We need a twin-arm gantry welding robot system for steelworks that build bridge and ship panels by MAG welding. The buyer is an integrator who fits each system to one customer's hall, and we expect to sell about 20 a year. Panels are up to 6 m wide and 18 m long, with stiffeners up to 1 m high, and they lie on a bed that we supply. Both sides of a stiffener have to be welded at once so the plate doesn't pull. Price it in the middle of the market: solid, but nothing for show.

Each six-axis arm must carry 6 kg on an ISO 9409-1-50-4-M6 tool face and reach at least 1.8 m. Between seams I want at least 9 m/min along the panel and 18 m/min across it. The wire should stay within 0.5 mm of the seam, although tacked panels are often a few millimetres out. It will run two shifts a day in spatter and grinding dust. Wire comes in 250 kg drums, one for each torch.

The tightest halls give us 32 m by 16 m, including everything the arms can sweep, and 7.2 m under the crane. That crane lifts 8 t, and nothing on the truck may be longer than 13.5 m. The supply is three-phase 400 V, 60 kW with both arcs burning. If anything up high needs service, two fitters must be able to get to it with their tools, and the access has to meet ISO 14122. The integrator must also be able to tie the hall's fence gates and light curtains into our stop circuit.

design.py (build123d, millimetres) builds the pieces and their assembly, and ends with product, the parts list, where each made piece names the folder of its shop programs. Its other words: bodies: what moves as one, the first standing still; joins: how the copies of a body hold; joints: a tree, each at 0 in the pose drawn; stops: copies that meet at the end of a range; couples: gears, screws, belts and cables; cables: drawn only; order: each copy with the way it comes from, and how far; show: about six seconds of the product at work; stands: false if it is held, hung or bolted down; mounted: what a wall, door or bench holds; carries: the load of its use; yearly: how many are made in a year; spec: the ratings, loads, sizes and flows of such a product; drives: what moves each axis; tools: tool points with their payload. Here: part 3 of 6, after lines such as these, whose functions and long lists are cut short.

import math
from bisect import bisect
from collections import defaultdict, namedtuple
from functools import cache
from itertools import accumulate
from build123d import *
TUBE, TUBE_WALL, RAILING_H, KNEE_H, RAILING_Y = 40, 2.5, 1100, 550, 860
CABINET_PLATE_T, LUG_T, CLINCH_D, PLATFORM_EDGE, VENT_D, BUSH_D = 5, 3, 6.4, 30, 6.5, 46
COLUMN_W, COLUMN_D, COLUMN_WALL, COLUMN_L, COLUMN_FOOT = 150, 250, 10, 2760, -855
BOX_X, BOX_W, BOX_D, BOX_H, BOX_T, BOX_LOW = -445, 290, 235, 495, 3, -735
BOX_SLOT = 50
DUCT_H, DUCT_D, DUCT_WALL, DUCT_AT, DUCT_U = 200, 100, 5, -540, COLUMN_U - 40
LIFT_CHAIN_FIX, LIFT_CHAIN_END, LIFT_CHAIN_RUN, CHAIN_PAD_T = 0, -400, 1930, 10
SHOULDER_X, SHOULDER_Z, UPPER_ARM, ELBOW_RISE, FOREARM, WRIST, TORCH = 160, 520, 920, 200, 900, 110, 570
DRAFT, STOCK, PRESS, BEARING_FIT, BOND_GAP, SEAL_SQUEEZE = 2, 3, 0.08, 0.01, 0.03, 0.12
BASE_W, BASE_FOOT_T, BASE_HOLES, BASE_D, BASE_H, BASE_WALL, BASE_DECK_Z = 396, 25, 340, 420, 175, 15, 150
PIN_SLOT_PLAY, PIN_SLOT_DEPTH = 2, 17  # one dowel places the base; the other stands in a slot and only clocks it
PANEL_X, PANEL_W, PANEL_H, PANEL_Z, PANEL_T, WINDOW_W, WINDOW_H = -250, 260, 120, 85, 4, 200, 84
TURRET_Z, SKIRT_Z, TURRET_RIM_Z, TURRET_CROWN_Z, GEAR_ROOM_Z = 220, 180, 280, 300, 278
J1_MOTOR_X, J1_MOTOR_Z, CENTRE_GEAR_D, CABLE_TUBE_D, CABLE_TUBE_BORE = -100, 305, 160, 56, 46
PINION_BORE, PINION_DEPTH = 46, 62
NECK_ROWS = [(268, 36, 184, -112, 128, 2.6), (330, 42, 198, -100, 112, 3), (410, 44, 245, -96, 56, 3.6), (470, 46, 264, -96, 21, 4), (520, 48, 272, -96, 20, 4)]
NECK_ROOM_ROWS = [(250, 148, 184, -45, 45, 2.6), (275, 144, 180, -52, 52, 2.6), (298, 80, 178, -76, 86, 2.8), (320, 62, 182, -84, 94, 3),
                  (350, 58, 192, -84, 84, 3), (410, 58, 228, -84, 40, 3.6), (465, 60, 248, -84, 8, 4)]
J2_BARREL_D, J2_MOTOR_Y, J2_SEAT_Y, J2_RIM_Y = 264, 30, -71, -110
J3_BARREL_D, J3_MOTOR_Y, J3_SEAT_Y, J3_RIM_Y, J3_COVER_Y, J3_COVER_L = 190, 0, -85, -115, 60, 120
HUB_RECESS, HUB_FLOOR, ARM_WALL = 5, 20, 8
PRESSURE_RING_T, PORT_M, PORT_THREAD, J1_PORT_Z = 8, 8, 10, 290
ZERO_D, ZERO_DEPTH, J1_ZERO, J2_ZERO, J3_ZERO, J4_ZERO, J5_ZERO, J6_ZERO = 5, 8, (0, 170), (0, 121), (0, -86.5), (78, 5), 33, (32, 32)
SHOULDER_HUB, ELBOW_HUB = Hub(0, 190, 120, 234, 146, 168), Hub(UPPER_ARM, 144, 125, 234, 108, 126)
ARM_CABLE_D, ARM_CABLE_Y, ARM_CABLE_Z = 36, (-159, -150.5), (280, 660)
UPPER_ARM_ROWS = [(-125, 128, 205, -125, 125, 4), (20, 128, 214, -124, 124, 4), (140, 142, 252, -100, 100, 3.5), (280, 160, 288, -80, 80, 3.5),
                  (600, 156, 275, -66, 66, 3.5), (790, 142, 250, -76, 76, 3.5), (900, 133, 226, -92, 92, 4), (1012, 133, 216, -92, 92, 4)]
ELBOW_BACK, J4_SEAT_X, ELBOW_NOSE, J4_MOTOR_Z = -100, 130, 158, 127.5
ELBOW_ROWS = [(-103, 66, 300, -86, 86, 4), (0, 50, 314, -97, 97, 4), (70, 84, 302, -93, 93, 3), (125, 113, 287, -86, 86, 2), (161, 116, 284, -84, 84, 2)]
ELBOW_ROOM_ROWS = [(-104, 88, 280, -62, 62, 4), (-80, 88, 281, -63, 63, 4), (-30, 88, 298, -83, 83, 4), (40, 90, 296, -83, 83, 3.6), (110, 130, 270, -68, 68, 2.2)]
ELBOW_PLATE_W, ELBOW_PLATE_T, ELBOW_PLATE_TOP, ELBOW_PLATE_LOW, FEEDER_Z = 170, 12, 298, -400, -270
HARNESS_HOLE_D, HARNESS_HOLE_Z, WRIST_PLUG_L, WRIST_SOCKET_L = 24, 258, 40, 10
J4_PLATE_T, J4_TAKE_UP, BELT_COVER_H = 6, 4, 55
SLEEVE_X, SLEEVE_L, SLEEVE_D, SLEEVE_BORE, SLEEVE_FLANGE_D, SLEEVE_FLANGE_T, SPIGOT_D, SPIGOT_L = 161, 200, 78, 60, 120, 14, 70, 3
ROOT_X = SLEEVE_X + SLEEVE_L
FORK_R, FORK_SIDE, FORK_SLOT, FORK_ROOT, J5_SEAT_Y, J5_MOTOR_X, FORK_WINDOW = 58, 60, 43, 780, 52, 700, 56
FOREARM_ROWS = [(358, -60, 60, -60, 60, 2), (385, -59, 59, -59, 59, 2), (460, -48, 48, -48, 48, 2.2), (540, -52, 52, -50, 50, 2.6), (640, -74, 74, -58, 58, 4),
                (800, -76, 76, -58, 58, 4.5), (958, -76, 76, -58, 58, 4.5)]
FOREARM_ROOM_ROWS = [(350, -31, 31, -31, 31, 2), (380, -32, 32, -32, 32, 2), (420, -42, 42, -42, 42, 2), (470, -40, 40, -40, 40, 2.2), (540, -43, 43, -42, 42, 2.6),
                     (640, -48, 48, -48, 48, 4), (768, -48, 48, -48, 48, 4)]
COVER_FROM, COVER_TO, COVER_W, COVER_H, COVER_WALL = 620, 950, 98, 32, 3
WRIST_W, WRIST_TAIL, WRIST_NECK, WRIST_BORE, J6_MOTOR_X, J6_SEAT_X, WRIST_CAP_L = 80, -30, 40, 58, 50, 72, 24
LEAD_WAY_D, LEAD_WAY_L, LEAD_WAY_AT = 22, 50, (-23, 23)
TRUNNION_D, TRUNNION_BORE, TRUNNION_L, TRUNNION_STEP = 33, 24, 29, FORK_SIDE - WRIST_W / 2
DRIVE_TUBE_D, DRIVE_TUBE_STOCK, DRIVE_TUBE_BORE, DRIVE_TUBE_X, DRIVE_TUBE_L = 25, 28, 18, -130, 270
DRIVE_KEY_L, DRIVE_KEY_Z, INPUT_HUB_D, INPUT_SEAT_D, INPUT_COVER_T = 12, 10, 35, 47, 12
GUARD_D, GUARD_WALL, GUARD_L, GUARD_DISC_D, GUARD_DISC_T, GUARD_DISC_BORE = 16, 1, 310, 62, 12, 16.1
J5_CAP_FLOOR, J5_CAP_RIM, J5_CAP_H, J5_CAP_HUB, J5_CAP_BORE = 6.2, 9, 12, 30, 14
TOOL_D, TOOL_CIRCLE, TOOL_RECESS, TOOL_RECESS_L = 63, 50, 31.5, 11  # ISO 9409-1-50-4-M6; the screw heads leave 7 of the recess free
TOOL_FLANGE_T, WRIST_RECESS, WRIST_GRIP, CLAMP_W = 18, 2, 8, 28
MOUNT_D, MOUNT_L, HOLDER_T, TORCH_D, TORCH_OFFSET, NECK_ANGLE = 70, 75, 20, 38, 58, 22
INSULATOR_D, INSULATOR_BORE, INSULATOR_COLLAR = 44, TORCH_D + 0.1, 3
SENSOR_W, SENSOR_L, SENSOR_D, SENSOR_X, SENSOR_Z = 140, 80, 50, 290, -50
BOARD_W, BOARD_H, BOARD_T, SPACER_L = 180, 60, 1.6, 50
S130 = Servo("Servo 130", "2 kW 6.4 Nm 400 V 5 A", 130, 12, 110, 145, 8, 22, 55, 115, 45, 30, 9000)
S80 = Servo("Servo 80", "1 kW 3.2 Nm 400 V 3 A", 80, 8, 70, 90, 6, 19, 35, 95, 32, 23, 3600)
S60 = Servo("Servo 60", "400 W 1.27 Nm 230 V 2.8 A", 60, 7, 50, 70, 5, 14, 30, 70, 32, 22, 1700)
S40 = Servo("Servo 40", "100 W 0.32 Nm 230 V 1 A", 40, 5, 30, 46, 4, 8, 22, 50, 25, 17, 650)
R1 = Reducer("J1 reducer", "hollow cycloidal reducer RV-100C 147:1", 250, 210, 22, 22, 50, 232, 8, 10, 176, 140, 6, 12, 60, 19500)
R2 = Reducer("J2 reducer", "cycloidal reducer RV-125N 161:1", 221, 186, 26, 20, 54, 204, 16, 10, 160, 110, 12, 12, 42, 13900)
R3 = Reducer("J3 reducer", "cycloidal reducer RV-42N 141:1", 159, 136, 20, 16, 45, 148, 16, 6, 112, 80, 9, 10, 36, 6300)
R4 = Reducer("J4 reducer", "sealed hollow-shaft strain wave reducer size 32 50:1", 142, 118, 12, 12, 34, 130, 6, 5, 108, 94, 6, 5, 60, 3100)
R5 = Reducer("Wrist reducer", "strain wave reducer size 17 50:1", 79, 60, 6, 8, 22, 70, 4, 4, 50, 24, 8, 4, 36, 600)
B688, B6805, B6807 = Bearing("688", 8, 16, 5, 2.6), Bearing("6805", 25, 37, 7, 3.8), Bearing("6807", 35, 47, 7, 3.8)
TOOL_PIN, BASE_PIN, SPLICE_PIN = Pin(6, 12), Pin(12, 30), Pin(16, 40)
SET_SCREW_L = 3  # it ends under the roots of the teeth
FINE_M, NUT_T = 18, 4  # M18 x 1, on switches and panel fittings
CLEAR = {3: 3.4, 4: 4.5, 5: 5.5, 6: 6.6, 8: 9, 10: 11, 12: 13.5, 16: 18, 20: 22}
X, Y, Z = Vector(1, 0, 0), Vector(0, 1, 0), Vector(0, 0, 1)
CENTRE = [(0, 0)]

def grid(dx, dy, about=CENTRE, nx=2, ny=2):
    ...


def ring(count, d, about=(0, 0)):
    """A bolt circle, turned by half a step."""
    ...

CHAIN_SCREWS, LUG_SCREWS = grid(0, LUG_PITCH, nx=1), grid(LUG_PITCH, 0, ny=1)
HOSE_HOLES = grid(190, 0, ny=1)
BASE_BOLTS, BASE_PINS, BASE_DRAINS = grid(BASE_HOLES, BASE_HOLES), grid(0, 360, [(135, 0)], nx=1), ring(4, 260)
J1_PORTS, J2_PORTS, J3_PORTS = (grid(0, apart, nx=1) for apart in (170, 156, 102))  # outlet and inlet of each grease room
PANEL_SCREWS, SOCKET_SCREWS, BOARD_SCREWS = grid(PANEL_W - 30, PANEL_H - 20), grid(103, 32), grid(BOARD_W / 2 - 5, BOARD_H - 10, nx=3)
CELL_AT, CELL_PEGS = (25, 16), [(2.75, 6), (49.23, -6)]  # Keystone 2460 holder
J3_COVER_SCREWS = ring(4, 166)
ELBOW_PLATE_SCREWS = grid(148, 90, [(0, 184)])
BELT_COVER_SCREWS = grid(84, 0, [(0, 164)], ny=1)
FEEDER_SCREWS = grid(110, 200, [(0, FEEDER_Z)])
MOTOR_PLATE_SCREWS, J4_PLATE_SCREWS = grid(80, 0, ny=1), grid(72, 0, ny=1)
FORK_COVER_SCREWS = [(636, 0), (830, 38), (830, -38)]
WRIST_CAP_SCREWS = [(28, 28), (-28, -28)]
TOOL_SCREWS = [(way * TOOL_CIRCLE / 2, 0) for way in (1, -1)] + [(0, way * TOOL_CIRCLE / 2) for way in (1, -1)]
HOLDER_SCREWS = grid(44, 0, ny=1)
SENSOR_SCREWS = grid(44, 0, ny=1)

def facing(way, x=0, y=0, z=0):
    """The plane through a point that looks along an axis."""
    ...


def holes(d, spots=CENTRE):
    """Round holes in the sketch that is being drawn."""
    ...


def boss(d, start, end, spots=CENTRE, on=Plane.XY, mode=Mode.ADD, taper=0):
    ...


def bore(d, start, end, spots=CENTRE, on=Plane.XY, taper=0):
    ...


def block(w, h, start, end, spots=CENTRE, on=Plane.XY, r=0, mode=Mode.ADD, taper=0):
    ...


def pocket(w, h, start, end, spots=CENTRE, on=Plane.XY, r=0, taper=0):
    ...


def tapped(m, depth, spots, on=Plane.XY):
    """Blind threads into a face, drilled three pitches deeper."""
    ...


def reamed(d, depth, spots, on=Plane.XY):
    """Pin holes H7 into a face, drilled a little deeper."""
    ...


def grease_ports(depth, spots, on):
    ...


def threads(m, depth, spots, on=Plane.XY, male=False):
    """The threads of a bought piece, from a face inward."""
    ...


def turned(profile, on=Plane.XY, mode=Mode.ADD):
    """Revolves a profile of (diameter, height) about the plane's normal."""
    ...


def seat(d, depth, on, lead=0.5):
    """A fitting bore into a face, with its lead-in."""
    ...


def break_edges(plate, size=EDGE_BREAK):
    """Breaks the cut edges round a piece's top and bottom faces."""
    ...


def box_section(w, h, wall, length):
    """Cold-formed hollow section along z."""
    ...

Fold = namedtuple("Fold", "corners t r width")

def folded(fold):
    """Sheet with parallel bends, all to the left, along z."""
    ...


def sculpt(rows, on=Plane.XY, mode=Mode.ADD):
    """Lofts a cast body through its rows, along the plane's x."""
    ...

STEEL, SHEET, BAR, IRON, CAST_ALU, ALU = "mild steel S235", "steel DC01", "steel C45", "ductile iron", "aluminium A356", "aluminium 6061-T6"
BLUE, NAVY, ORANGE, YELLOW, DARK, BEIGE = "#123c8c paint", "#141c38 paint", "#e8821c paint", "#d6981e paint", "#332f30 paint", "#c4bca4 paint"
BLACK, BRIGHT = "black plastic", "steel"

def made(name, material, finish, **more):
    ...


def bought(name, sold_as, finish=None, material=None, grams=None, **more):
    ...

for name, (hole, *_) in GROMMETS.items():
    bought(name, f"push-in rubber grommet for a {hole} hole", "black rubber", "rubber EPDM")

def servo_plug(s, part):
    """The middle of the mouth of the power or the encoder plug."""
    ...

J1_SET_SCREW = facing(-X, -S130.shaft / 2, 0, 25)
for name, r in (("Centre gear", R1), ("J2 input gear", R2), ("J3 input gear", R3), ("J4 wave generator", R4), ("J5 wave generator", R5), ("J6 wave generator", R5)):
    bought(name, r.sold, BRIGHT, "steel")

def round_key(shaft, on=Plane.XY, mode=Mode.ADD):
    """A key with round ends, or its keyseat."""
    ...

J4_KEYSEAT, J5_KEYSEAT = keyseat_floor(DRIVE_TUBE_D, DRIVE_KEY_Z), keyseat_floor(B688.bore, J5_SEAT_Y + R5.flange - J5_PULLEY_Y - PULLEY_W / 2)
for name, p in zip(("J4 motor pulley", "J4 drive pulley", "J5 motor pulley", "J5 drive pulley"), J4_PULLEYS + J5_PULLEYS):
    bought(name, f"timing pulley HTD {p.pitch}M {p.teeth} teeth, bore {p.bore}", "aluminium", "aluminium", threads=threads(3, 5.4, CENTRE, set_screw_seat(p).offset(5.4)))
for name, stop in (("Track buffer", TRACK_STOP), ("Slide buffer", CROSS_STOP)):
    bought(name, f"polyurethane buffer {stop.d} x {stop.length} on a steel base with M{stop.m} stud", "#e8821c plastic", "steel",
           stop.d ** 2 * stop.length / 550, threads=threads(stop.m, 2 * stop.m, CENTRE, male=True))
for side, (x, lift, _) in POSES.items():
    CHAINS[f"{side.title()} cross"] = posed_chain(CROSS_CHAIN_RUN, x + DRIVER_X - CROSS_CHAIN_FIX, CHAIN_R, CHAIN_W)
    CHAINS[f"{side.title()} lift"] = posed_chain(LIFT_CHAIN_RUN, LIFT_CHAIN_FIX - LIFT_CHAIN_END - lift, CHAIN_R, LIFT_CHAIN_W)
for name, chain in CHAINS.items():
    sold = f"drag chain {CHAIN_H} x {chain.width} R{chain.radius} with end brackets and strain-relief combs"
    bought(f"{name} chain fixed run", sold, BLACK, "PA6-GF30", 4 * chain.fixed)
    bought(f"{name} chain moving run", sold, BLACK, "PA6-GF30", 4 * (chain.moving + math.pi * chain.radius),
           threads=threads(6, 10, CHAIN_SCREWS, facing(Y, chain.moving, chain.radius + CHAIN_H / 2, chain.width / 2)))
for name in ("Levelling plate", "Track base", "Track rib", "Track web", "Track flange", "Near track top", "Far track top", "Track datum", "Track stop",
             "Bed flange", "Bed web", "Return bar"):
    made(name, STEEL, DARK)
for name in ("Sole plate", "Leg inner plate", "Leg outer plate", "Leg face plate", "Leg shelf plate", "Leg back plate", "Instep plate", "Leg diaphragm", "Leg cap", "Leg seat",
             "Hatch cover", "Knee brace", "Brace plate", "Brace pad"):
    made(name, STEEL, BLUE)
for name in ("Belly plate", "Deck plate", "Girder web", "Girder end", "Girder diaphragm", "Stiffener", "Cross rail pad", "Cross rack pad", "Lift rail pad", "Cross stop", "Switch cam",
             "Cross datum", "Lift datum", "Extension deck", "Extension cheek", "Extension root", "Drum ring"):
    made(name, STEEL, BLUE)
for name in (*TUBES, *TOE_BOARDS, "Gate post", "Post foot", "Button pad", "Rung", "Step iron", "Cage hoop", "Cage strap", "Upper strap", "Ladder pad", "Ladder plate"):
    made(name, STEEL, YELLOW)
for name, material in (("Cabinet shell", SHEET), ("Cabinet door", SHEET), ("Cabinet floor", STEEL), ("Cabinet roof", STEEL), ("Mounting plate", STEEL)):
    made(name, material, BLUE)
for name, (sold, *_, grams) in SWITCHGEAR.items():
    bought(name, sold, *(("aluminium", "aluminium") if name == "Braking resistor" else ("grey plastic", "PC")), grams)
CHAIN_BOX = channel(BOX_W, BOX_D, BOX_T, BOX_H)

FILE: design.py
def make_box_bracket():
    with BuildPart() as bracket:
        box_section(DUCT_H, DUCT_D, DUCT_WALL, -BOX_X - (BOX_W + COLUMN_W) / 2)
        bore(VENT_D, 0, DUCT_H, on=facing(-X, z=TUBE))
    return bracket.part


def make_chain_box():
    with BuildPart() as box:
        folded(CHAIN_BOX)
        break_edges(box)
        bore(CLEAR[6], 0, BOX_T, [(y, x) for x, y in CHAIN_SCREWS], facing(Y, z=LIFT_CHAIN_END - BOX_LOW))
    return box.part


def make_box_back():
    """It leaves a slot at the bottom for the harness and its plug."""
    with BuildPart() as plate:
        block(BOX_W, BOX_H - BOX_SLOT, 0, BOX_T)
        break_edges(plate)
    return plate.part


def make_hose_plate():
    with BuildPart() as plate:
        with BuildSketch():
            RectangleRounded(BOX_W, BOX_D, 7.5)
            holes(BUSH_D, HOSE_HOLES)
        extrude(amount=BOX_T)
    return plate.part


for name, finish in (("Carriage plate", NAVY), ("Chain driver", NAVY), ("Striker", NAVY), ("Chain pad", NAVY), ("Lift stop", NAVY), ("Cheek", ORANGE), ("Cheek tab", ORANGE),
                     ("Column", BLUE), ("Column spine", BLUE), ("Column cap", BLUE), ("Arm flange", BLUE), ("Gusset", BLUE), ("Block shim", BRIGHT),
                     ("Box bracket", ORANGE), ("Chain box", ORANGE), ("Box back", ORANGE), ("Hose plate", ORANGE)):
    made(name, STEEL, finish)


# ---------------------------------------------------------------- arm: machined faces, in each link's own frame

BASE_TOP, BASE_UNDER = facing(Z, z=BASE_H), facing(-Z, z=BASE_DECK_Z)
PANEL_FACE = facing(-X, x=PANEL_X, z=PANEL_Z)
J1_SEAT, J1_MOTOR = facing(-Z, z=TURRET_Z), facing(Z, x=J1_MOTOR_X, z=J1_MOTOR_Z)
BASE_DECK, J1_PORT_FACE, J1_ZERO_FACE = facing(Z, z=BASE_H - 6), facing(Z, z=J1_PORT_Z), facing(Z, z=TURRET_RIM_Z)
J2_SEAT, J2_MOTOR = facing(-Y, SHOULDER_X, J2_SEAT_Y, SHOULDER_Z), facing(Y, SHOULDER_X, J2_MOTOR_Y, SHOULDER_Z)
J3_SEAT, J3_MOTOR, J3_COVER = facing(-Y, y=J3_SEAT_Y), facing(Y, y=J3_MOTOR_Y), facing(Y, y=J3_COVER_Y)
J4_SEAT, ELBOW_REAR = facing(X, x=J4_SEAT_X, z=ELBOW_RISE), Plane((ELBOW_BACK, 0, 0), x_dir=-Y, z_dir=-X)
ROOT_FACE, BELT_SIDE, CABLE_SIDE = facing(-X, x=ROOT_X), facing(Y, y=FORK_SIDE), facing(-Y, y=-FORK_SIDE)
J5_SEAT, J5_BEARING = facing(Y, FOREARM, J5_SEAT_Y), facing(-Y, FOREARM, -FORK_SIDE)
J6_SEAT, J6_MOTOR, WRIST_REAR = facing(X, x=J6_SEAT_X), facing(-X, x=J6_MOTOR_X).rotated((45, 0, 0)), facing(-X, x=WRIST_TAIL)
WRIST_DRIVEN, WRIST_IDLE = facing(Y, y=WRIST_W / 2), facing(-Y, y=-WRIST_W / 2)
UPRIGHT, LENGTHWISE, SIDEWAYS = Plane((0, 0, 0), x_dir=Z, z_dir=Y), Plane((0, 0, 0), x_dir=Z, z_dir=X), Plane.XZ


def hub_faces(hub):
    """The inner and the outer face of one of the upper arm's hubs."""
    return facing(Y, y=-hub.inner, z=hub.z), facing(-Y, y=-hub.outer, z=hub.z)


def faced(on, w, h=None):
    """Takes the stock off a cast face."""
    pocket(w, h, 0, 40, on=on) if h else bore(w, 0, 40, on=on)


# ---------------------------------------------------------------- arm: castings, as cast and as machined

@cache
def base_skin():
    tail = -PANEL_X + 2 * STOCK
    with BuildPart() as skin:
        boss(BASE_D, -STOCK, BASE_H - 6, taper=DRAFT)
        block(tail, PANEL_W + 40, -STOCK, PANEL_Z + PANEL_H / 2 + 10, [(-tail / 2, 0)], r=16, taper=0.6 * DRAFT)
        fillet(skin.edges().group_by(Axis.Z)[-1], 8)
        block(BASE_W, BASE_W, -STOCK, BASE_FOOT_T + 2, r=26, taper=DRAFT)
        boss(R1.hub + 24, BASE_H - 8, BASE_H + STOCK, taper=DRAFT)
    return skin.part


@cache
def base_room():
    tail = -PANEL_X - BASE_WALL
    with BuildPart() as bay:
        block(tail, PANEL_W + 16, -STOCK, PANEL_Z + PANEL_H / 2 - 1, [(-tail / 2, 0)], r=12, taper=0.6 * DRAFT)
        fillet(bay.edges().group_by(Axis.Z)[-1], 4)
    with BuildPart() as room:
        boss(BASE_D - 2 * BASE_WALL, -STOCK, BASE_DECK_Z - STOCK, taper=DRAFT)
        fillet(room.edges().group_by(Axis.Z)[-1], 8)
        add(bay.part)
    return room.part


def make_arm_base():
    with BuildPart() as base:
        add(base_skin())
        add(base_room(), mode=Mode.SUBTRACT)
        faced(facing(-Z), 700)
        faced(BASE_TOP, R1.d)
        faced(PANEL_FACE, 400, 200)
        seat(R1.hub, HUB_RECESS, BASE_TOP)
        seat(CABLE_TUBE_D + 16, 8, BASE_TOP.offset(-HUB_RECESS))
        bore(CABLE_TUBE_D + 4, BASE_H, 0)
        bore(R1.hub_circle + 30, 0, STOCK, on=BASE_UNDER)
        bore(CLEAR[R1.hub_m], BASE_H, BASE_DECK_Z, ring(R1.hub_screws, R1.hub_circle))
        bore(CLEAR[8], BASE_H, 0, BASE_DRAINS)  # drains
        bore(CLEAR[16], 0, BASE_FOOT_T, BASE_BOLTS)
        bore(32, BASE_FOOT_T, BASE_FOOT_T + 5, BASE_BOLTS)
        bore(BASE_PIN.d, 0, BASE_FOOT_T + 5, BASE_PINS)
        with BuildSketch():
            with Locations(BASE_PINS[1]):
                SlotCenterToCenter(PIN_SLOT_PLAY, BASE_PIN.d, rotation=90)
        extrude(amount=PIN_SLOT_DEPTH, mode=Mode.SUBTRACT)
        reamed(ZERO_D, ZERO_DEPTH, [J1_ZERO], BASE_DECK)
        pocket(WINDOW_W, WINDOW_H, 0, -25, on=PANEL_FACE, r=12)
        bore(5, 0, -25, PANEL_SCREWS, PANEL_FACE)
    return base.part


@cache
def turret_skin():
    axis = facing(-Y, SHOULDER_X, 0, SHOULDER_Z)
    rim, pad = STOCK - J2_RIM_Y, J1_MOTOR_Z + STOCK
    with BuildPart() as turret:
        with BuildSketch(Plane.XZ) as disc:
            Polygon((0, SKIRT_Z - STOCK), (BASE_D / 2, SKIRT_Z - STOCK), (BASE_D / 2 - 4, TURRET_RIM_Z), (0, TURRET_CROWN_Z), align=None)
            fillet(disc.vertices().sort_by(Axis.Y)[-2], 16)
        revolve(axis=Axis.Z)
        sculpt(NECK_ROWS, UPRIGHT)
        turned([(0, -J2_MOTOR_Y - STOCK), (196, -J2_MOTOR_Y - STOCK), (204, -26), (J2_BARREL_D - 20, -24), (J2_BARREL_D - 2, -14), (J2_BARREL_D, 0), (J2_BARREL_D - 8, rim), (0, rim)], axis)
        for way in (Y, -Y):
            block(S130.size + 12, 40, 0, S130.size / 2 + 4, on=facing(way, J1_MOTOR_X, 0, pad - 18), r=6, taper=DRAFT)
        turned([(R2.d, rim), (R2.d - 3, STOCK - J2_SEAT_Y), (R2.pilot - 6, STOCK - J2_SEAT_Y), (R2.pilot - 11, 8), (R2.pilot - 23, 2), (0, 2), (0, rim)], axis, Mode.SUBTRACT)
    return turret.part


@cache
def turret_room():
    """What the core leaves free under the turret: the gear room, and the hollows of skirt and neck."""
    low, lip = SKIRT_Z - STOCK, TURRET_Z - STOCK
    with BuildPart() as room:
        sculpt(NECK_ROOM_ROWS, UPRIGHT)
        bore(J2_BARREL_D - 24, -150, 150, on=facing(Y, SHOULDER_X, 0, SHOULDER_Z))
        turned([(0, low), (BASE_D - 24, low), (BASE_D - 30, 258), (BASE_D - 46, 266), (R1.d + 34, 270), (R1.d + 20, 262), (R1.d + 16, lip),
                (R1.pilot - 8, lip), (R1.pilot - 8, GEAR_ROOM_Z - 4), (R1.pilot - 17, GEAR_ROOM_Z), (0, GEAR_ROOM_Z)])
    return room.part


def make_turret():
    with BuildPart() as turret:
        add(turret_skin())
        add(turret_room(), mode=Mode.SUBTRACT)
        faced(facing(-Z, z=SKIRT_Z), 500)
        faced(J1_SEAT, R1.d + 30)
        seat(R1.pilot, R1.back + 2, J1_SEAT, 1)
        tapped(R1.m, 20, ring(R1.screws, R1.circle), J1_SEAT)
        seat(CABLE_TUBE_D, TURRET_CROWN_Z + 5 - GEAR_ROOM_Z, facing(-Z, z=GEAR_ROOM_Z), 1)
        faced(J1_MOTOR, S130.size + 16, S130.size + 16)
        seat(S130.pilot, 7, J1_MOTOR)
        bore(PINION_BORE, 0, -PINION_DEPTH, on=J1_MOTOR)
        tapped(S130.m, 16, ring(4, S130.circle), J1_MOTOR)
        faced(J2_SEAT.offset(J2_SEAT_Y - J2_RIM_Y), J2_BARREL_D + 4)
        faced(J2_SEAT, R2.d + 6)
        seat(R2.pilot, R2.back + 2, J2_SEAT)
        tapped(R2.m, 18, ring(R2.screws, R2.circle), J2_SEAT)
        faced(J2_MOTOR, 210)
        seat(S130.pilot, 40, J2_MOTOR)
        tapped(S130.m, 16, ring(4, S130.circle), J2_MOTOR)
        bore(16, 0, 5, J1_PORTS, J1_PORT_FACE)
        grease_ports(J1_PORT_Z - GEAR_ROOM_Z + 2, J1_PORTS, J1_PORT_FACE)
        grease_ports(J2_MOTOR_Y + 5, J2_PORTS, J2_MOTOR)
        bore(16, 0, 5, [J1_ZERO], J1_ZERO_FACE)
        bore(ZERO_D, 0, -20, [J1_ZERO], J1_ZERO_FACE)
        reamed(ZERO_D, ZERO_DEPTH, [J2_ZERO], J2_SEAT.offset(J2_SEAT_Y - J2_RIM_Y))
    return turret.part


def upper_arm_outline(inset):
    """Rounds the upper arm's two ends about its joints."""
    a, b = -UPPER_ARM_ROWS[0][0] - 2 - inset, UPPER_ARM_ROWS[-1][0] - UPPER_ARM - 2 - inset
    with BuildSketch(Plane.XZ) as sketch:
        with BuildLine():
            ThreePointArc((-a, 0), (0, -a), (a, 0))
            Polyline((a, 0), (a + 10, 200), (b, UPPER_ARM))
            ThreePointArc((b, UPPER_ARM), (0, UPPER_ARM + b), (-b, UPPER_ARM))
            Polyline((-b, UPPER_ARM), (-a - 10, 200), (-a, 0))
        make_face()
    extrude(sketch.sketch, amount=400, dir=-Y, mode=Mode.INTERSECT)


def cast_hub(hub):
    """A hub with stock on both faces, which lean away from the parting."""
    near, far, lean = hub.inner - STOCK, hub.outer + STOCK, 2
    with BuildPart() as barrel:
        with BuildSketch(Plane.XY.offset(hub.z)):
            Polygon((0, lean - near), (-hub.d / 2 - 1, -near), (-hub.d / 2 - 1, -far), (0, -far - lean), (hub.d / 2 + 1, -far), (hub.d / 2 + 1, -near), align=None)
        extrude(amount=hub.d, both=True)
        boss(hub.d, 0, 2 * far, on=facing(-Y, z=hub.z), mode=Mode.INTERSECT)
    return barrel.part


@cache
def upper_arm_skin():
    hubs = [cast_hub(hub) for hub in (SHOULDER_HUB, ELBOW_HUB)]
    with BuildPart() as skin:
        sculpt(UPPER_ARM_ROWS, LENGTHWISE)
        upper_arm_outline(0)
        add(hubs)
    return skin.part


@cache
def upper_arm_room():
    with BuildPart() as room:
        sculpt([(x, a + ARM_WALL, b - ARM_WALL, c + ARM_WALL, d - ARM_WALL, n) for x, a, b, c, d, n in UPPER_ARM_ROWS], LENGTHWISE)
        upper_arm_outline(ARM_WALL)
        for hub in (SHOULDER_HUB, ELBOW_HUB):
            axis, floor = facing(-Y, z=hub.z), hub.inner + HUB_RECESS + HUB_FLOOR + STOCK
            bore(hub.d - 4, 0, floor, on=axis)
            bore(hub.d - 4, hub.outer - 36, 400, on=axis)
            boss(hub.mouth, floor, hub.outer + 30, on=axis)
    return room.part


UPPER_ARM_ZEROS = [J2_ZERO, (0, UPPER_ARM + J3_ZERO[1])]


def make_upper_arm():
    with BuildPart() as arm:
        add(upper_arm_skin())
        add(upper_arm_room(), mode=Mode.SUBTRACT)
        for hub, r in ((SHOULDER_HUB, R2), (ELBOW_HUB, R3)):
            inner, outer = hub_faces(hub)
            faced(inner, hub.d + 2)
            faced(outer, hub.d + 2)
            seat(r.hub, HUB_RECESS, inner)
            bore(CLEAR[r.hub_m], 0, -35, ring(r.hub_screws, r.hub_circle), inner)
            turned([(24, 0), (r.hub_circle + 24, 0), (r.hub_circle + 24, -10), (24, -10)], inner.offset(-HUB_RECESS - HUB_FLOOR), Mode.SUBTRACT)
            bore(CLEAR[8], 0, -35, on=inner)  # fixture hole
            tapped(4, 10, ring(4, hub.circle), outer)
        bore(ARM_CABLE_D, 130, 190, [(0, z) for z in ARM_CABLE_Z], Plane.XZ)
        bore(ZERO_D, 100, 300, UPPER_ARM_ZEROS, Plane.XZ)
    return arm.part

@cache
def elbow_skin():
    axis, rim, lip = facing(-Y), STOCK - J3_RIM_Y, -J3_COVER_Y - STOCK
    with BuildPart() as skin:
        sculpt(ELBOW_ROWS, SIDEWAYS)
        turned([(0, lip), (J3_BARREL_D - 4, lip), (J3_BARREL_D, 0), (J3_BARREL_D - 8, rim), (0, rim)], axis)
        turned([(R3.pilot - 5, rim), (R3.pilot - 11, 22), (R3.pilot - 23, 16), (0, 16), (0, rim)], axis, Mode.SUBTRACT)
        turned([(J3_BARREL_D - 7, lip - 40), (J3_BARREL_D - 10, lip), (142, lip), (138, -8), (128, -STOCK), (0, -STOCK), (0, lip - 40)], axis, Mode.SUBTRACT)
    return skin.part


@cache
def elbow_room():
    with BuildPart() as room:
        sculpt(ELBOW_ROOM_ROWS, SIDEWAYS)
        boss(R4.pilot - 2 * STOCK, -30, STOCK, on=J4_SEAT)
        boss(R4.d - 2, STOCK, 80, on=J4_SEAT)
    return room.part


def make_elbow_housing():
    with BuildPart() as elbow:
        add(elbow_skin())
        add(elbow_room(), mode=Mode.SUBTRACT)
        faced(J3_SEAT.offset(J3_SEAT_Y - J3_RIM_Y), J3_BARREL_D)
        faced(J3_SEAT, R3.d + 5)
        seat(R3.pilot, R3.back + 2, J3_SEAT)
        tapped(R3.m, 16, ring(R3.screws, R3.circle), J3_SEAT)
        bore(J3_BARREL_D - 2, 0, 45, on=J3_COVER)
        tapped(4, 10, J3_COVER_SCREWS, J3_COVER)
        faced(J3_MOTOR, 120)
        seat(S80.pilot, 20, J3_MOTOR)
        bore(S80.m, 0, -20, ring(4, S80.circle), J3_MOTOR)
        faced(J4_SEAT.offset(ELBOW_NOSE - J4_SEAT_X), 200)
        faced(J4_SEAT, R4.d + 4)
        seat(R4.pilot, 30, J4_SEAT)
        tapped(R4.m, 12, ring(R4.screws, R4.circle), J4_SEAT)
        faced(ELBOW_REAR, 300, 700)
        tapped(6, 12, ELBOW_PLATE_SCREWS, ELBOW_REAR)
        grease_ports(20, J3_PORTS, J3_MOTOR)
        reamed(ZERO_D, ZERO_DEPTH, [J3_ZERO], J3_SEAT.offset(J3_SEAT_Y - J3_RIM_Y))
        reamed(ZERO_D, ZERO_DEPTH, [J4_ZERO], J4_SEAT.offset(ELBOW_NOSE - J4_SEAT_X))
    return elbow.part


@cache
def forearm_skin():
    with BuildPart() as skin:
        sculpt(FOREARM_ROWS)
        with BuildSketch(Plane.XZ):
            with Locations((FOREARM, 0)):
                Rectangle(2 * FORK_R, 4 * FORK_R, align=(Align.MIN, Align.CENTER))
                Circle(FORK_R - 1, mode=Mode.SUBTRACT)
        extrude(amount=100, both=True, mode=Mode.SUBTRACT)
        for way in (Z, -Z):
            pocket(300, 2 * FORK_SLOT + 5, 70, 0, on=facing(way, FORK_ROOT + 147.5), r=16, taper=DRAFT)
            pocket(600, 60, 70, 0, grid(0, 2 * FORK_SIDE + 64, nx=1), facing(way, FORK_ROOT), taper=DRAFT)
    return skin.part


@cache
def forearm_room():
    with BuildPart() as room:
        sculpt(FOREARM_ROOM_ROWS)
        block(FORK_WINDOW, FORK_WINDOW + 6, -80, 80, on=facing(Y, J5_MOTOR_X), r=8)
    return room.part


def make_forearm():
    with BuildPart() as forearm:
        add(forearm_skin())
        add(forearm_room(), mode=Mode.SUBTRACT)
        faced(ROOT_FACE, 150)
        seat(SPIGOT_D, SPIGOT_L + 1, ROOT_FACE)
        tapped(R4.hub_m, 13, ring(R4.hub_screws, R4.hub_circle), ROOT_FACE.rotated((30, 0, 0)))
        for side in (BELT_SIDE, CABLE_SIDE):
            pocket(600, 200, 0, 30, [(FORK_ROOT, 0)], side)
            tapped(4, 7, FORK_COVER_SCREWS, side)
        tapped(4, 7, MOTOR_PLATE_SCREWS, facing(Y, J5_MOTOR_X, FORK_SIDE))
        faced(J5_SEAT, R5.d + 2)
        seat(R5.pilot, 15, J5_SEAT)
        bore(R5.m, 0, -15, ring(R5.screws, R5.circle), J5_SEAT)
        seat(B6807.d + BOND_GAP, B6807.width, J5_BEARING)
        bore(B6807.d - 3, 0, -25, on=J5_BEARING)
        bore(ZERO_D, 0, -25, [(J5_ZERO, 0)], J5_BEARING)
    return forearm.part


for name, material in (("Arm base", IRON), ("Turret", IRON), ("Upper arm", CAST_ALU), ("Elbow housing", CAST_ALU), ("Forearm", CAST_ALU), ("Forearm sleeve", ALU), ("Wrist housing", ALU)):
    made(name, material, ORANGE)


# ---------------------------------------------------------------- arm: turned, milled and cut pieces

SLEEVE_ZERO = facing(X, SLEEVE_FLANGE_D / 2, 0, (SLEEVE_FLANGE_T + SPIGOT_L) / 2)


def make_forearm_sleeve():
    d, t, end = SLEEVE_FLANGE_D, SLEEVE_FLANGE_T, SLEEVE_L + SPIGOT_L
    with BuildPart() as sleeve:
        turned([(SLEEVE_BORE, 0), (d, 0), (d, t), (SLEEVE_D, t), (SLEEVE_D, SLEEVE_L - t), (d, SLEEVE_L - t), (d, SLEEVE_L),
                (SPIGOT_D - 0.04, SLEEVE_L), (SPIGOT_D - 0.04, end - 0.5), (SPIGOT_D - 1.04, end), (SLEEVE_BORE, end)])
        seat(R4.hub, SPIGOT_L, facing(-Z))
        seat(GUARD_DISC_D, GUARD_DISC_T, facing(-Z, z=SPIGOT_L))
        bore(CLEAR[R4.hub_m], 0, t, ring(R4.hub_screws, R4.hub_circle))
        bore(CLEAR[R4.hub_m], SLEEVE_L - t, SLEEVE_L, ring(R4.hub_screws, R4.hub_circle), Plane.XY.rotated((0, 0, 30)))
        reamed(ZERO_D, ZERO_DEPTH, CENTRE, SLEEVE_ZERO)
    return sleeve.part


def make_wrist_housing():
    with BuildPart() as wrist:
        block(WRIST_W, WRIST_W, WRIST_TAIL, WRIST_NECK, on=Plane.YZ, r=16)
        boss(R5.d, WRIST_NECK, J6_SEAT_X, on=Plane.YZ)
        bore(WRIST_BORE, WRIST_TAIL, J6_MOTOR_X, on=Plane.YZ)
        bore(S40.pilot, J6_MOTOR_X, J6_SEAT_X, on=Plane.YZ)
        bore(S40.m, J6_MOTOR_X, J6_SEAT_X, ring(4, S40.circle)[::2], J6_SEAT.offset(-J6_SEAT_X).rotated((45, 0, 0)))
        bore(LEAD_WAY_D, 0, -LEAD_WAY_L, [LEAD_WAY_AT], WRIST_REAR)  # the motor slides in and out with its leads plugged
        seat(R5.pilot, R5.back + 1, J6_SEAT)
        tapped(R5.m, 10, ring(R5.screws, R5.circle), J6_SEAT)
        tapped(4, 8, WRIST_CAP_SCREWS, WRIST_REAR)
        bore(R5.hub, 0, -WRIST_RECESS, on=WRIST_DRIVEN)
        bore(CLEAR[R5.hub_m], 0, -20, ring(R5.hub_screws, R5.hub_circle), WRIST_DRIVEN)
        bore(7.5, -WRIST_GRIP, -20, ring(R5.hub_screws, R5.hub_circle), WRIST_DRIVEN)
        seat(TRUNNION_D, 25, WRIST_IDLE)
        reamed(ZERO_D, ZERO_DEPTH, [(J5_ZERO, 0)], WRIST_IDLE)
        reamed(ZERO_D, ZERO_DEPTH, [J6_ZERO], facing(X, WRIST_NECK))
    return wrist.part


def make_trunnion():
    d, journal = TRUNNION_D + PRESS, B6807.bore + BEARING_FIT
    with BuildPart() as trunnion:
        turned([(TRUNNION_BORE, 3), (journal + 3.5, 3), (journal + 3.5, 0), (journal, 0), (journal, -TRUNNION_STEP),
                (d, -TRUNNION_STEP), (d, 1 - TRUNNION_L), (d - 1, -TRUNNION_L), (TRUNNION_BORE, -TRUNNION_L)])
    return trunnion.part


def make_cable_tube():
    d, length = CABLE_TUBE_D + PRESS, TURRET_CROWN_Z - BASE_DECK_Z
    with BuildPart() as tube:
        turned([(CABLE_TUBE_BORE, 0), (d - 1, 0), (d, 2), (d, length), (CABLE_TUBE_BORE, length)])
    return tube.part


DRIVE_TUBE_SEATS = ((DRIVE_TUBE_D + BEARING_FIT, ELBOW_BACK - DRIVE_TUBE_X), (DRIVE_TUBE_D - BOND_GAP, DRIVE_TUBE_X + DRIVE_TUBE_L - J4_SEAT_X + R4.back + INPUT_COVER_T))


def make_drive_tube():
    (d, shoulder), (nose, reach) = DRIVE_TUBE_SEATS
    neck = DRIVE_TUBE_L - reach
    with BuildPart() as tube:
        turned([(DRIVE_TUBE_BORE, 0), (d - 1, 0), (d, 0.5), (d, shoulder), (DRIVE_TUBE_STOCK, shoulder), (DRIVE_TUBE_STOCK, neck),
                (nose, neck), (nose, DRIVE_TUBE_L - 0.5), (nose - 1, DRIVE_TUBE_L), (DRIVE_TUBE_BORE, DRIVE_TUBE_L)])
        round_key(DRIVE_TUBE_D, J4_KEYSEAT, Mode.SUBTRACT)
    return tube.part


def make_guard_tube():
    """It turns with the forearm and keeps the wrist's leads off the spinning drive tube; its ends are deburred."""
    with BuildPart() as tube:
        boss(GUARD_D, 0, GUARD_L)
        bore(GUARD_D - 2 * GUARD_WALL, 0, GUARD_L)
    return tube.part


def make_guard_disc():
    d = GUARD_DISC_D - BOND_GAP
    with BuildPart() as disc:
        turned([(GUARD_DISC_BORE, 0), (d, 0), (d, GUARD_DISC_T - 0.5), (d - 1, GUARD_DISC_T), (GUARD_DISC_BORE, GUARD_DISC_T)])
    return disc.part


def make_bearing_cap():
    """Centred on the J5 reducer's back, it takes the belt's pull and keeps the grease in."""
    with BuildPart() as cap:
        turned([(J5_CAP_BORE, 0), (R5.d, 0), (R5.d, J5_CAP_RIM), (J5_CAP_HUB, J5_CAP_RIM), (J5_CAP_HUB, J5_CAP_H), (J5_CAP_BORE, J5_CAP_H)])
        seat(R5.pilot, J5_CAP_FLOOR, facing(-Z))
        seat(B688.d + BOND_GAP, B688.width, facing(-Z, z=J5_CAP_FLOOR), 0.3)
        bore(CLEAR[R5.m], 0, J5_CAP_RIM, ring(R5.screws, R5.circle))
    return cap.part


def make_pressure_ring(r):
    with BuildPart() as washer:
        with BuildSketch():
            Circle(r.hub_circle / 2 + 11)
            holes(r.hub_circle - 50)
            holes(CLEAR[r.hub_m], ring(r.hub_screws, r.hub_circle))
        extrude(amount=PRESSURE_RING_T)
    return washer.part


def make_shoulder_ring():
    return make_pressure_ring(R2)


def make_elbow_ring():
    return make_pressure_ring(R3)


TOOL_ZERO = Plane(Rot(0, 0, 135) * facing(X, TOOL_D / 2, 0, TOOL_FLANGE_T - TOOL_RECESS_L / 2).location)


def make_tool_flange():
    t, d, front = TOOL_FLANGE_T, TOOL_D - 0.02, facing(Z, z=TOOL_FLANGE_T)
    with BuildPart() as flange:
        turned([(0, 0), (d, 0), (d, t - 0.5), (d - 1, t), (0, t)])
        seat(R5.hub, WRIST_RECESS, facing(-Z))
        seat(TOOL_RECESS, TOOL_RECESS_L, front)
        bore(CLEAR[R5.hub_m], 0, t, ring(R5.hub_screws, R5.hub_circle))
        tapped(6, 12, TOOL_SCREWS, front)
        reamed(TOOL_PIN.d, TOOL_PIN.length / 2, ring(4, TOOL_CIRCLE)[:1], front)
        bore(ZERO_D, 0, -TOOL_D / 2, on=TOOL_ZERO)
    return flange.part


def make_elbow_plate():
    with BuildPart() as plate:
        with BuildSketch():
            with Locations((0, (ELBOW_PLATE_TOP + ELBOW_PLATE_LOW) / 2)):
                RectangleRounded(ELBOW_PLATE_W, ELBOW_PLATE_TOP - ELBOW_PLATE_LOW, 50)
            holes(80)
            holes(30, grid(ELBOW_PLATE_W, 0, ny=1))  # elbow motor's lead
            holes(HARNESS_HOLE_D, [(0, HARNESS_HOLE_Z)])
            holes(B6805.d - 3, [(0, ELBOW_RISE)])
            with Locations((0, J4_MOTOR_Z)):
                holes(30)
                with Locations(*J4_PLATE_SCREWS):
                    SlotCenterToCenter(2 * J4_TAKE_UP, CLEAR[5], rotation=90, mode=Mode.SUBTRACT)  # the belt is slackened and tensioned here
            holes(CLEAR[6], ELBOW_PLATE_SCREWS + FEEDER_SCREWS)
            holes(4, BELT_COVER_SCREWS)
        extrude(amount=ELBOW_PLATE_T)
        break_edges(plate)
        seat(B6805.d + BOND_GAP, B6805.width, facing(-Z, y=ELBOW_RISE))
    return plate.part


def make_j4_motor_plate():
    with BuildPart() as plate:
        with BuildSketch():
            RectangleRounded(84, S60.size, 12)
            holes(S60.pilot + 0.3)
            holes(S60.m, ring(4, S60.circle) + J4_PLATE_SCREWS)
        extrude(amount=J4_PLATE_T)
    return plate.part


def make_motor_plate():
    with BuildPart() as plate:
        with BuildSketch():
            RectangleRounded(96, 66, 10)
            holes(S40.pilot + 0.3)
            holes(S40.m, ring(4, S40.circle))
            with Locations(*MOTOR_PLATE_SCREWS):
                SlotOverall(8, CLEAR[4], mode=Mode.SUBTRACT)  # the belt is tensioned here
        extrude(amount=4)
    return plate.part


def make_connector_panel():
    with BuildPart() as panel:
        with BuildSketch():
            RectangleRounded(PANEL_W, PANEL_H, 8)
            RectangleRounded(82, 35, 3, mode=Mode.SUBTRACT)  # with four M4 on 103 x 32: bulkhead housing size 16B
            holes(CLEAR[5], PANEL_SCREWS)
            holes(4, SOCKET_SCREWS)
            holes(3, BOARD_SCREWS)
        extrude(amount=PANEL_T)
    return panel.part


def make_brake_board():
    with BuildPart() as board:
        with BuildSketch():
            Rectangle(BOARD_W, BOARD_H)
            holes(3.2, BOARD_SCREWS)
            with Locations(CELL_AT):
                holes(2.64, CELL_PEGS)
        extrude(amount=BOARD_T)
    return board.part


CLAMP_FACE = facing(X, CLAMP_W / 2, TORCH_OFFSET + 37, HOLDER_T / 2)


def torch_holder_outline():
    with BuildSketch() as outline:
        with Locations((0, 2 - MOUNT_D / 2)):
            Rectangle(MOUNT_D, TORCH_OFFSET + 59, align=(Align.CENTER, Align.MIN))
        with Locations((0, TORCH_OFFSET + 27)):
            Rectangle(CLAMP_W, 40)
        fillet(outline.vertices(), 6)
    return outline.sketch


def make_torch_holder():
    with BuildPart() as holder:
        with BuildSketch():
            add(torch_holder_outline())
            holes(INSULATOR_D, [(0, TORCH_OFFSET)])
            holes(CLEAR[6], HOLDER_SCREWS)
            with Locations((0, TORCH_OFFSET + 33)):
                Rectangle(2, 40, mode=Mode.SUBTRACT)
        extrude(amount=HOLDER_T)
        bore(CLEAR[5], 0, -14, on=CLAMP_FACE)
        bore(5, -14, -28, on=CLAMP_FACE)
    return holder.part


def make_torch_insulator():
    """Bonded onto the torch, it keeps the welding voltage off holder and wrist."""
    d, collar, end = INSULATOR_D - 0.02, INSULATOR_D + 6, HOLDER_T + INSULATOR_COLLAR
    with BuildPart() as sleeve:
        turned([(INSULATOR_BORE, 0), (d - 1, 0), (d, 0.5), (d, HOLDER_T), (collar, HOLDER_T), (collar, end), (INSULATOR_BORE, end)])
    return sleeve.part


SENSOR_BRACKET = Fold([(SENSOR_Z, SENSOR_X + 30 - WRIST - MOUNT_L - HOLDER_T), (SENSOR_Z, 0), (20, 0)], 5, 7.5, MOUNT_D)


def make_sensor_bracket():
    with BuildPart() as bracket:
        folded(SENSOR_BRACKET)
        bore(CLEAR[6], 0, SENSOR_BRACKET.t, [(y, x) for x, y in HOLDER_SCREWS], facing(Y, z=MOUNT_D / 2))
        bore(CLEAR[5], 0, SENSOR_BRACKET.t, [(y, x) for x, y in SENSOR_SCREWS], facing(X, SENSOR_Z, SENSOR_BRACKET.corners[0][1] - 30, MOUNT_D / 2))
    return bracket.part


for name in ("Trunnion", "Cable tube", "Drive tube", "Tool flange"):
    made(name, BAR, "blackened steel")
made("Elbow plate", ALU, "black paint")
made("Guard tube", "stainless steel 304", "stainless steel")
made("Torch insulator", "phenolic laminate", "#4a2c18 plastic")
for name in ("Guard disc", "Bearing cap"):
    made(name, ALU, "aluminium")
for name in ("Shoulder ring", "Elbow ring"):
    made(name, "structural steel S355", "zinc steel")
for name in ("Motor plate", "J4 motor plate"):
    made(name, STEEL, "zinc steel")
made("Connector panel", STEEL, DARK)
made("Brake board", "FR4", "green plastic")
made("Torch holder", ALU, "aluminium")
made("Sensor bracket", "aluminium 5052-H32", "aluminium")


# ---------------------------------------------------------------- arm: covers

def make_hub_cap(hub):
    with BuildPart() as cap:
        boss(hub.d, 0, 9)
        fillet(cap.edges().sort_by(Axis.Z)[-1], 5)
        bore(hub.mouth, 0, 6)
        bore(CLEAR[4], 0, 9, ring(4, hub.circle))
        bore(8.5, 4, 9, ring(4, hub.circle))
    return cap.part


def make_shoulder_cap():
    return make_hub_cap(SHOULDER_HUB)


def make_elbow_cap():
    return make_hub_cap(ELBOW_HUB)


def make_motor_cover():
    with BuildPart() as cover:
        boss(152, 0, J3_COVER_L, taper=DRAFT)
        fillet(cover.edges().sort_by(Axis.Z)[-1], 20)
        offset(amount=-COVER_WALL, openings=cover.faces().sort_by(Axis.Z)[0])
        turned([(147, 0), (J3_BARREL_D - 8, 0), (J3_BARREL_D - 8, 4), (147, 4)])
        bore(CLEAR[4], 0, 4, J3_COVER_SCREWS)
        reach = J3_MOTOR_Y - servo_plug(S80, "encoder").Z - J3_COVER_Y + 7
        pocket(14, 2 * reach, 60, J3_BARREL_D / 2, on=facing(-X), r=6)  # the cover comes off past the plugged leads
    return cover.part


def make_belt_cover():
    middle = (ELBOW_RISE + J4_MOTOR_Z) / 2
    with BuildPart() as cover:
        with BuildSketch():
            with Locations((0, middle)):
                SlotOverall(150, 104, rotation=90)
        extrude(amount=BELT_COVER_H)
        fillet(cover.edges().group_by(Axis.Z)[-1], 10)
        offset(amount=-COVER_WALL, openings=cover.faces().sort_by(Axis.Z)[0])
        boss(16, 0, BELT_COVER_H - 2, BELT_COVER_SCREWS)
        bore(CLEAR[4], 0, BELT_COVER_H, BELT_COVER_SCREWS)
        bore(8.5, 4, BELT_COVER_H, BELT_COVER_SCREWS)
        bore(FINE_M + 0.5, 0, BELT_COVER_H, [(0, ELBOW_RISE)])
    return cover.part


def make_fork_cover():
    with BuildPart() as cover:
        with BuildSketch():
            with Locations(((COVER_FROM + COVER_TO) / 2, 0)):
                SlotOverall(COVER_TO - COVER_FROM, COVER_W)
        extrude(amount=COVER_H)
        fillet(cover.edges().group_by(Axis.Z)[-1], 16)
        offset(amount=-COVER_WALL, openings=cover.faces().sort_by(Axis.Z)[0])
        boss(14, 0, COVER_H - 4, FORK_COVER_SCREWS)
        bore(CLEAR[4], 0, COVER_H, FORK_COVER_SCREWS)
        bore(8.5, 6, COVER_H, FORK_COVER_SCREWS)
    return cover.part


def make_wrist_cap():
    with BuildPart() as cap:
        block(WRIST_W, WRIST_W, 0, WRIST_CAP_L, r=16)
        fillet(cap.edges().group_by(Axis.Z)[-1], 10)
        bore(WRIST_BORE + 6, 0, WRIST_CAP_L - COVER_WALL)
        bore(LEAD_WAY_D, 0, WRIST_CAP_L - 2 * COVER_WALL, [LEAD_WAY_AT])
        bore(CLEAR[4], 0, WRIST_CAP_L, WRIST_CAP_SCREWS)
        bore(8.5, 6, WRIST_CAP_L, WRIST_CAP_SCREWS)
    return cap.part


for name in ("Shoulder cap", "Elbow cap", "Motor cover", "Belt cover", "Fork cover", "Wrist cap"):
    made(name, "PA12", ORANGE)


# ---------------------------------------------------------------- arm: bought fittings and welding gear

def make_shaft_seal():
    with BuildPart() as seal:
        turned([(CABLE_TUBE_D - 2, -8), (CABLE_TUBE_D + 16, -8), (CABLE_TUBE_D + 16, 0), (CABLE_TUBE_D + 10, 0), (CABLE_TUBE_D + 8, -5), (CABLE_TUBE_D - 2, -2)])
    return seal.part


def make_dowel(pin):
    d, length = pin
    with BuildPart() as dowel:
        turned([(0, 0), (0.8 * d, 0), (d, d / 10), (d, length - d / 10), (0.8 * d, length), (0, length)])
    return dowel.part


def make_grease_nipple():
    with BuildPart() as nipple:
        turned([(0, -6), (PORT_M, -6), (PORT_M, 0), (5, 4), (4.5, 7), (6.5, 8), (6.5, 9), (4, 11), (0, 11)])
        with BuildSketch():
            RegularPolygon(5.5, 6, major_radius=False)
        extrude(amount=4)
    return nipple.part


def make_drain_plug():
    with BuildPart() as plug:
        turned([(0, -8), (PORT_M, -8), (PORT_M, 0), (13, 0), (13, 4), (0, 4)])
        with BuildSketch(Plane.XY.offset(4)):
            RegularPolygon(2, 6, major_radius=False)
        extrude(amount=-3.5, mode=Mode.SUBTRACT)
    return plug.part


def make_spacer():
    with BuildPart() as spacer:
        with BuildSketch():
            RegularPolygon(2.75, 6, major_radius=False)
        extrude(amount=SPACER_L)
        boss(3, 0, -PANEL_T)
        bore(3, SPACER_L, SPACER_L - 8)
    return spacer.part


def make_arm_socket():
    with BuildPart() as socket:
        block(113, 43, 0, 5, r=4)
        block(93, 42, 5, 28, r=5)
        bore(CLEAR[4], 0, 5, SOCKET_SCREWS)
    return socket.part


def make_wrist_plug():
    """The wrist's leads part here, and with the nut off the cover comes away, so that the belt that runs round them can be changed."""
    with BuildPart() as plug:
        turned([(0, -WRIST_PLUG_L), (13, -WRIST_PLUG_L), (16, 8 - WRIST_PLUG_L), (16, -10), (FINE_M, -10), (FINE_M, 0), (24, 0), (24, 3), (15, 3), (15, WRIST_SOCKET_L), (0, WRIST_SOCKET_L)])
    return plug.part


def make_collision_mount():
    with BuildPart() as mount:
        turned([(0, -5), (TOOL_RECESS - 0.03, -5), (TOOL_RECESS - 0.03, 0), (MOUNT_D, 0), (MOUNT_D, 40),
                (MOUNT_D - 6, 44), (MOUNT_D, 48), (MOUNT_D - 6, 52), (MOUNT_D, 56), (MOUNT_D, MOUNT_L), (0, MOUNT_L)])
        with Locations((0, 0, MOUNT_L)), Locations(*TOOL_SCREWS):
            CounterBoreHole(CLEAR[6] / 2, 5.5, MOUNT_L - 10)
        bore(6.05, 0, 8, ring(4, TOOL_CIRCLE)[:1])
        bore(6, MOUNT_L, MOUNT_L - 15, HOLDER_SCREWS, Plane.XY.rotated((0, 0, 45)))
    return mount.part


def make_torch():
    """Along z from the holder's back; the neck brings the wire back onto the tool axis."""
    tip, angle, shoulder = TORCH - MOUNT_L, math.radians(NECK_ANGLE), HOLDER_T + INSULATOR_COLLAR
    knee = Vector(0, TORCH_OFFSET, tip - TORCH_OFFSET / math.tan(angle))
    nozzle = Plane((0, 0, tip), x_dir=X, z_dir=(0, math.sin(angle), -math.cos(angle)))
    with BuildPart() as torch:
        turned([(0, -25), (TORCH_D, -25), (TORCH_D, shoulder), (TORCH_D + 6, shoulder), (TORCH_D + 6, 90), (24, 120), (0, 120)], facing(Z, y=TORCH_OFFSET))
        with BuildLine() as neck:
            FilletPolyline((0, TORCH_OFFSET, 110), knee, nozzle.from_local_coords((0, 0, 70)), radius=120)
        with BuildSketch(facing(Z, y=TORCH_OFFSET, z=110)):
            Circle(9)
        sweep(path=neck.line)
        turned([(0, 0), (1.2, 0), (1.2, 15), (17, 15), (25, 40), (25, 90), (0, 90)], nozzle)
    return torch.part


def make_seam_sensor():
    with BuildPart() as sensor:
        block(SENSOR_W, SENSOR_L, 0, SENSOR_D, r=6)
        bore(5, 0, 10, SENSOR_SCREWS)
    return sensor.part


def make_sensor_hood():
    with BuildPart() as hood:
        front = facing(Y, y=SENSOR_L / 2, z=SENSOR_D / 2)
        block(90, SENSOR_D - 4, 0, 45, on=front, r=8)
        turned([(0, 45), (44, 45), (44, 140), (32, 155), (28, 155), (28, 150), (0, 150)], front)
    return hood.part


def make_wire_feeder():
    with BuildPart() as feeder:
        with BuildSketch() as outline:
            Polygon((-100, 160), (-100, -90), (-55, -160), (55, -160), (100, -90), (100, 160), align=None)
            fillet(outline.vertices(), 20)
        extrude(amount=130)
        fillet(feeder.edges().group_by(Axis.Z)[-1], 10)
        boss(80, 130, 190, [(0, -50)])  # feed motor
        bore(6, 0, 14, [(x, y - FEEDER_Z) for x, y in FEEDER_SCREWS])
    return feeder.part


bought("Shaft seal", "radial lip seal 56 x 72 x 8", "black rubber", "rubber NBR", 20)
bought("Dowel", f"ISO2338 {TOOL_PIN.d}x{TOOL_PIN.length}")
bought("Base dowel", f"ISO2338 {BASE_PIN.d}x{BASE_PIN.length}")
bought("Grease nipple", "cone grease nipple DIN 71412 A, M8", "zinc steel", "steel", 6, threads=threads(PORT_M, 6, CENTRE, male=True))
bought("Drain plug", "screw plug M8 with bonded seal", "blackened steel", "steel", 7, threads=threads(PORT_M, 8, CENTRE, male=True))
bought("Spacer", "hexagon spacer M3 x 50, male and female", "brass", "brass", 10, threads=threads(3, PANEL_T, CENTRE, male=True) + threads(3, 8, CENTRE, Plane.XY.offset(SPACER_L)))
bought("Arm socket", "keyed heavy-duty connector size 16B with modules: 20 poles 500 V 16 A, 50 poles 50 V 4 A, and earth", "grey paint", "aluminium", 300)
bought("Wrist plug", "keyed push-pull rear-mount socket M18 x 1 with crimp contacts and its plug, 26 poles 250 V 4 A", "nickel", "brass", 70, threads=threads(FINE_M, 10, CENTRE, male=True))
bought("Collision mount", "torch collision sensor 24 V", "aluminium", "aluminium", 550, threads=threads(6, 15, HOLDER_SCREWS, Plane.XY.rotated((0, 0, 45)).offset(MOUNT_L)))
bought("Torch", "water-cooled robot MAG torch 550 A, long 22 degree neck", "brass", "brass", 1100)
bought("Seam sensor", "laser line seam sensor 24 V 8 W", "#b8b4ac paint", "aluminium", 550, threads=threads(5, 10, SENSOR_SCREWS, facing(-Z)))
bought("Sensor hood", "laser line seam sensor 24 V 8 W", BLACK, "aluminium", 150)
bought("Wire feeder", "four-roll robot wire feeder 42 V 150 W", "#1c1c2c plastic", "PA6", 5500, threads=threads(6, 14, [(x, FEEDER_Z - y) for x, y in FEEDER_SCREWS], facing(-Z)))


# ---------------------------------------------------------------- assembly: places, bodies, joins and order

PLACES, BODIES = defaultdict(list), defaultdict(list, ground=[])
JOINS, JOINTS, COUPLES, DRIVES, STOPS, CABLES, TOOLS, MOUNTED, ANCHORS = ([] for _ in range(9))
FLIP = Rot(180, 0, 0)


def located(place):
    return place.location if isinstance(place, Plane) else place


def rounded(vector):
    return [round(v, 5) + 0.0 for v in vector]


class Group:
    """A sub-assembly: what is put together in one frame, step by step."""

    def __init__(self, name, body, frame=Location()):
        self.name, self.body, self.frame, self.steps = name, body, located(frame), []

    def within(self, frame, body=None):
        """The same sub-assembly, worked on in another frame."""
        view = Group(self.name, body or self.body, self.frame * located(frame))
        view.steps = self.steps
        return view

    def beside(self, link):
        """The same sub-assembly, worked on in the frame of another link."""
        return self.within(self.frame.inverse() * link.frame, link.body)

    def point(self, *at):
        return rounded((self.frame * Pos(*at)).position)

    def way(self, way):
        return rounded((self.frame * Pos(way.normalized())).position - self.frame.position)

    def copy(self, piece, place=Location(), body=None):
        PLACES[piece].append(self.frame * located(place))
        name = f"{piece}-{len(PLACES[piece])}"
        BODIES[body or self.body].append(name)
        return name

    def step(self, names, way=Z, travel=100, **more):
        self.steps.append({"put": list(names), **({"from": self.way(way), "travel": travel} if self.steps and not more else more)})

    def put(self, piece, place=Location(), way=Z, travel=100, body=None, **joins):
        """One copy, with its joins: weld=, press=, clamp= and so on name what it is joined to."""
        return self.put_all(piece, [place], way, travel, body, **joins)[0]

    def put_all(self, piece, places, way=Z, travel=100, body=None, **joins):
        names = [self.copy(piece, place, body) for place in places]
        self.step(names, way, travel)
        for kind, others in joins.items():
            JOINS.extend([name, other, kind] for name in names for other in ([others] if isinstance(others, str) else others))
        return names

    def screws(self, m, length, on, spots, grip=0, kind="Cap screw", aside=None, deep=0):
        """Screws into a face, through a piece that is grip thick. In a recess, aside gives the way in from the side for each spot."""
        piece = f"{kind} M{m}x{length}"
        bought(piece, f"{'ISO4762' if kind == 'Cap screw' else 'ISO4017'} M{m}x{length}", "blackened steel" if kind == "Cap screw" else "zinc steel")
        on = Plane(located(on))
        if not aside:
            return self.put_all(piece, [on.location * Pos(x, y, grip) for x, y in spots], on.z_dir, length + 2 + deep)
        for x, y in spots:
            moves = [on.from_local_coords(move) - on.origin for move in ((0, 0, length + 2 + deep), (*aside(x, y), 0))]
            self.step([self.copy(piece, on.location * Pos(x, y, grip))], path=self.path(*moves))

    def path(self, *moves):
        return [rounded(Vector(self.way(move)) * move.length) for move in moves]

    def add(self, other, way=Z, travel=100, then=()):
        """Another sub-assembly; then lists further moves of its way out."""
        self.steps.append({"group": other.name, "steps": other.steps})
        self.steps.append({"put": ["@" + other.name], **({"path": self.path(way * travel, *then)} if then else {"from": self.way(way), "travel": travel})})

    def hinge(self, name, moves, on, limits=None):
        """A hinge on this body, about the normal of a plane."""
        on = Plane(located(on))
        JOINTS.append({"name": name, "type": "hinge", "on": self.body, "moves": moves, "at": self.point(on.origin), "axis": self.way(on.z_dir), **({"range": limits} if limits else {})})

    def at(self, x, y, z, heading=None):
        """A point of a cable's way."""
        return self.body, Vector(self.point(x, y, z)), heading and self.way(heading)

    def along(self, *points):
        return [self.at(*point) for point in points]


Motor = namedtuple("Motor", "stator rotor joint group servo")


def fit_servo(group, s, face, joint, length, turn=0, screws=slice(4), drives=None, pinion=None, sunk=False):
    """Bolts a servo onto a face; its rotor is a body on a hinge of its own, keyed to what it drives. One that is sunk in a bore is drawn back and then down."""
    place = located(face) * FLIP * Rot(0, 0, turn)
    motor = Group(joint, group.body, group.frame * place)
    parts = [motor.copy(f"{s.name} {part}", body=joint if part == "rotor" else None) for part in ("stator", "rotor", "brake", "encoder")]
    way, deep = Plane(located(face)).z_dir, s.stator + s.brake + s.encoder if sunk else 0
    if pinion:
        motor.step(parts)
        motor.put(pinion, travel=s.reach, body=joint)
        motor.put("Set screw", J1_SET_SCREW.offset(SET_SCREW_L), -X, 20, joint)
        group.add(motor, way, s.reach + 25)
    elif sunk:
        group.step(parts, path=group.path(way * (deep + 12), -Z * 2 * deep))
    else:
        group.step(parts, way, s.reach + 10)
    if drives:
        JOINS.append([drives, parts[1], "press"])
    down = Plane(located(face)).to_local_coords(place.position - Z * 2 * deep)
    group.screws(s.m, length, face, ring(4, s.circle)[screws], s.flange, aside=sunk and (lambda x, y: (down.X, down.Y)), deep=deep)
    group.hinge(joint, joint, place)
    return Motor(parts[0], parts[1], joint, motor, s)
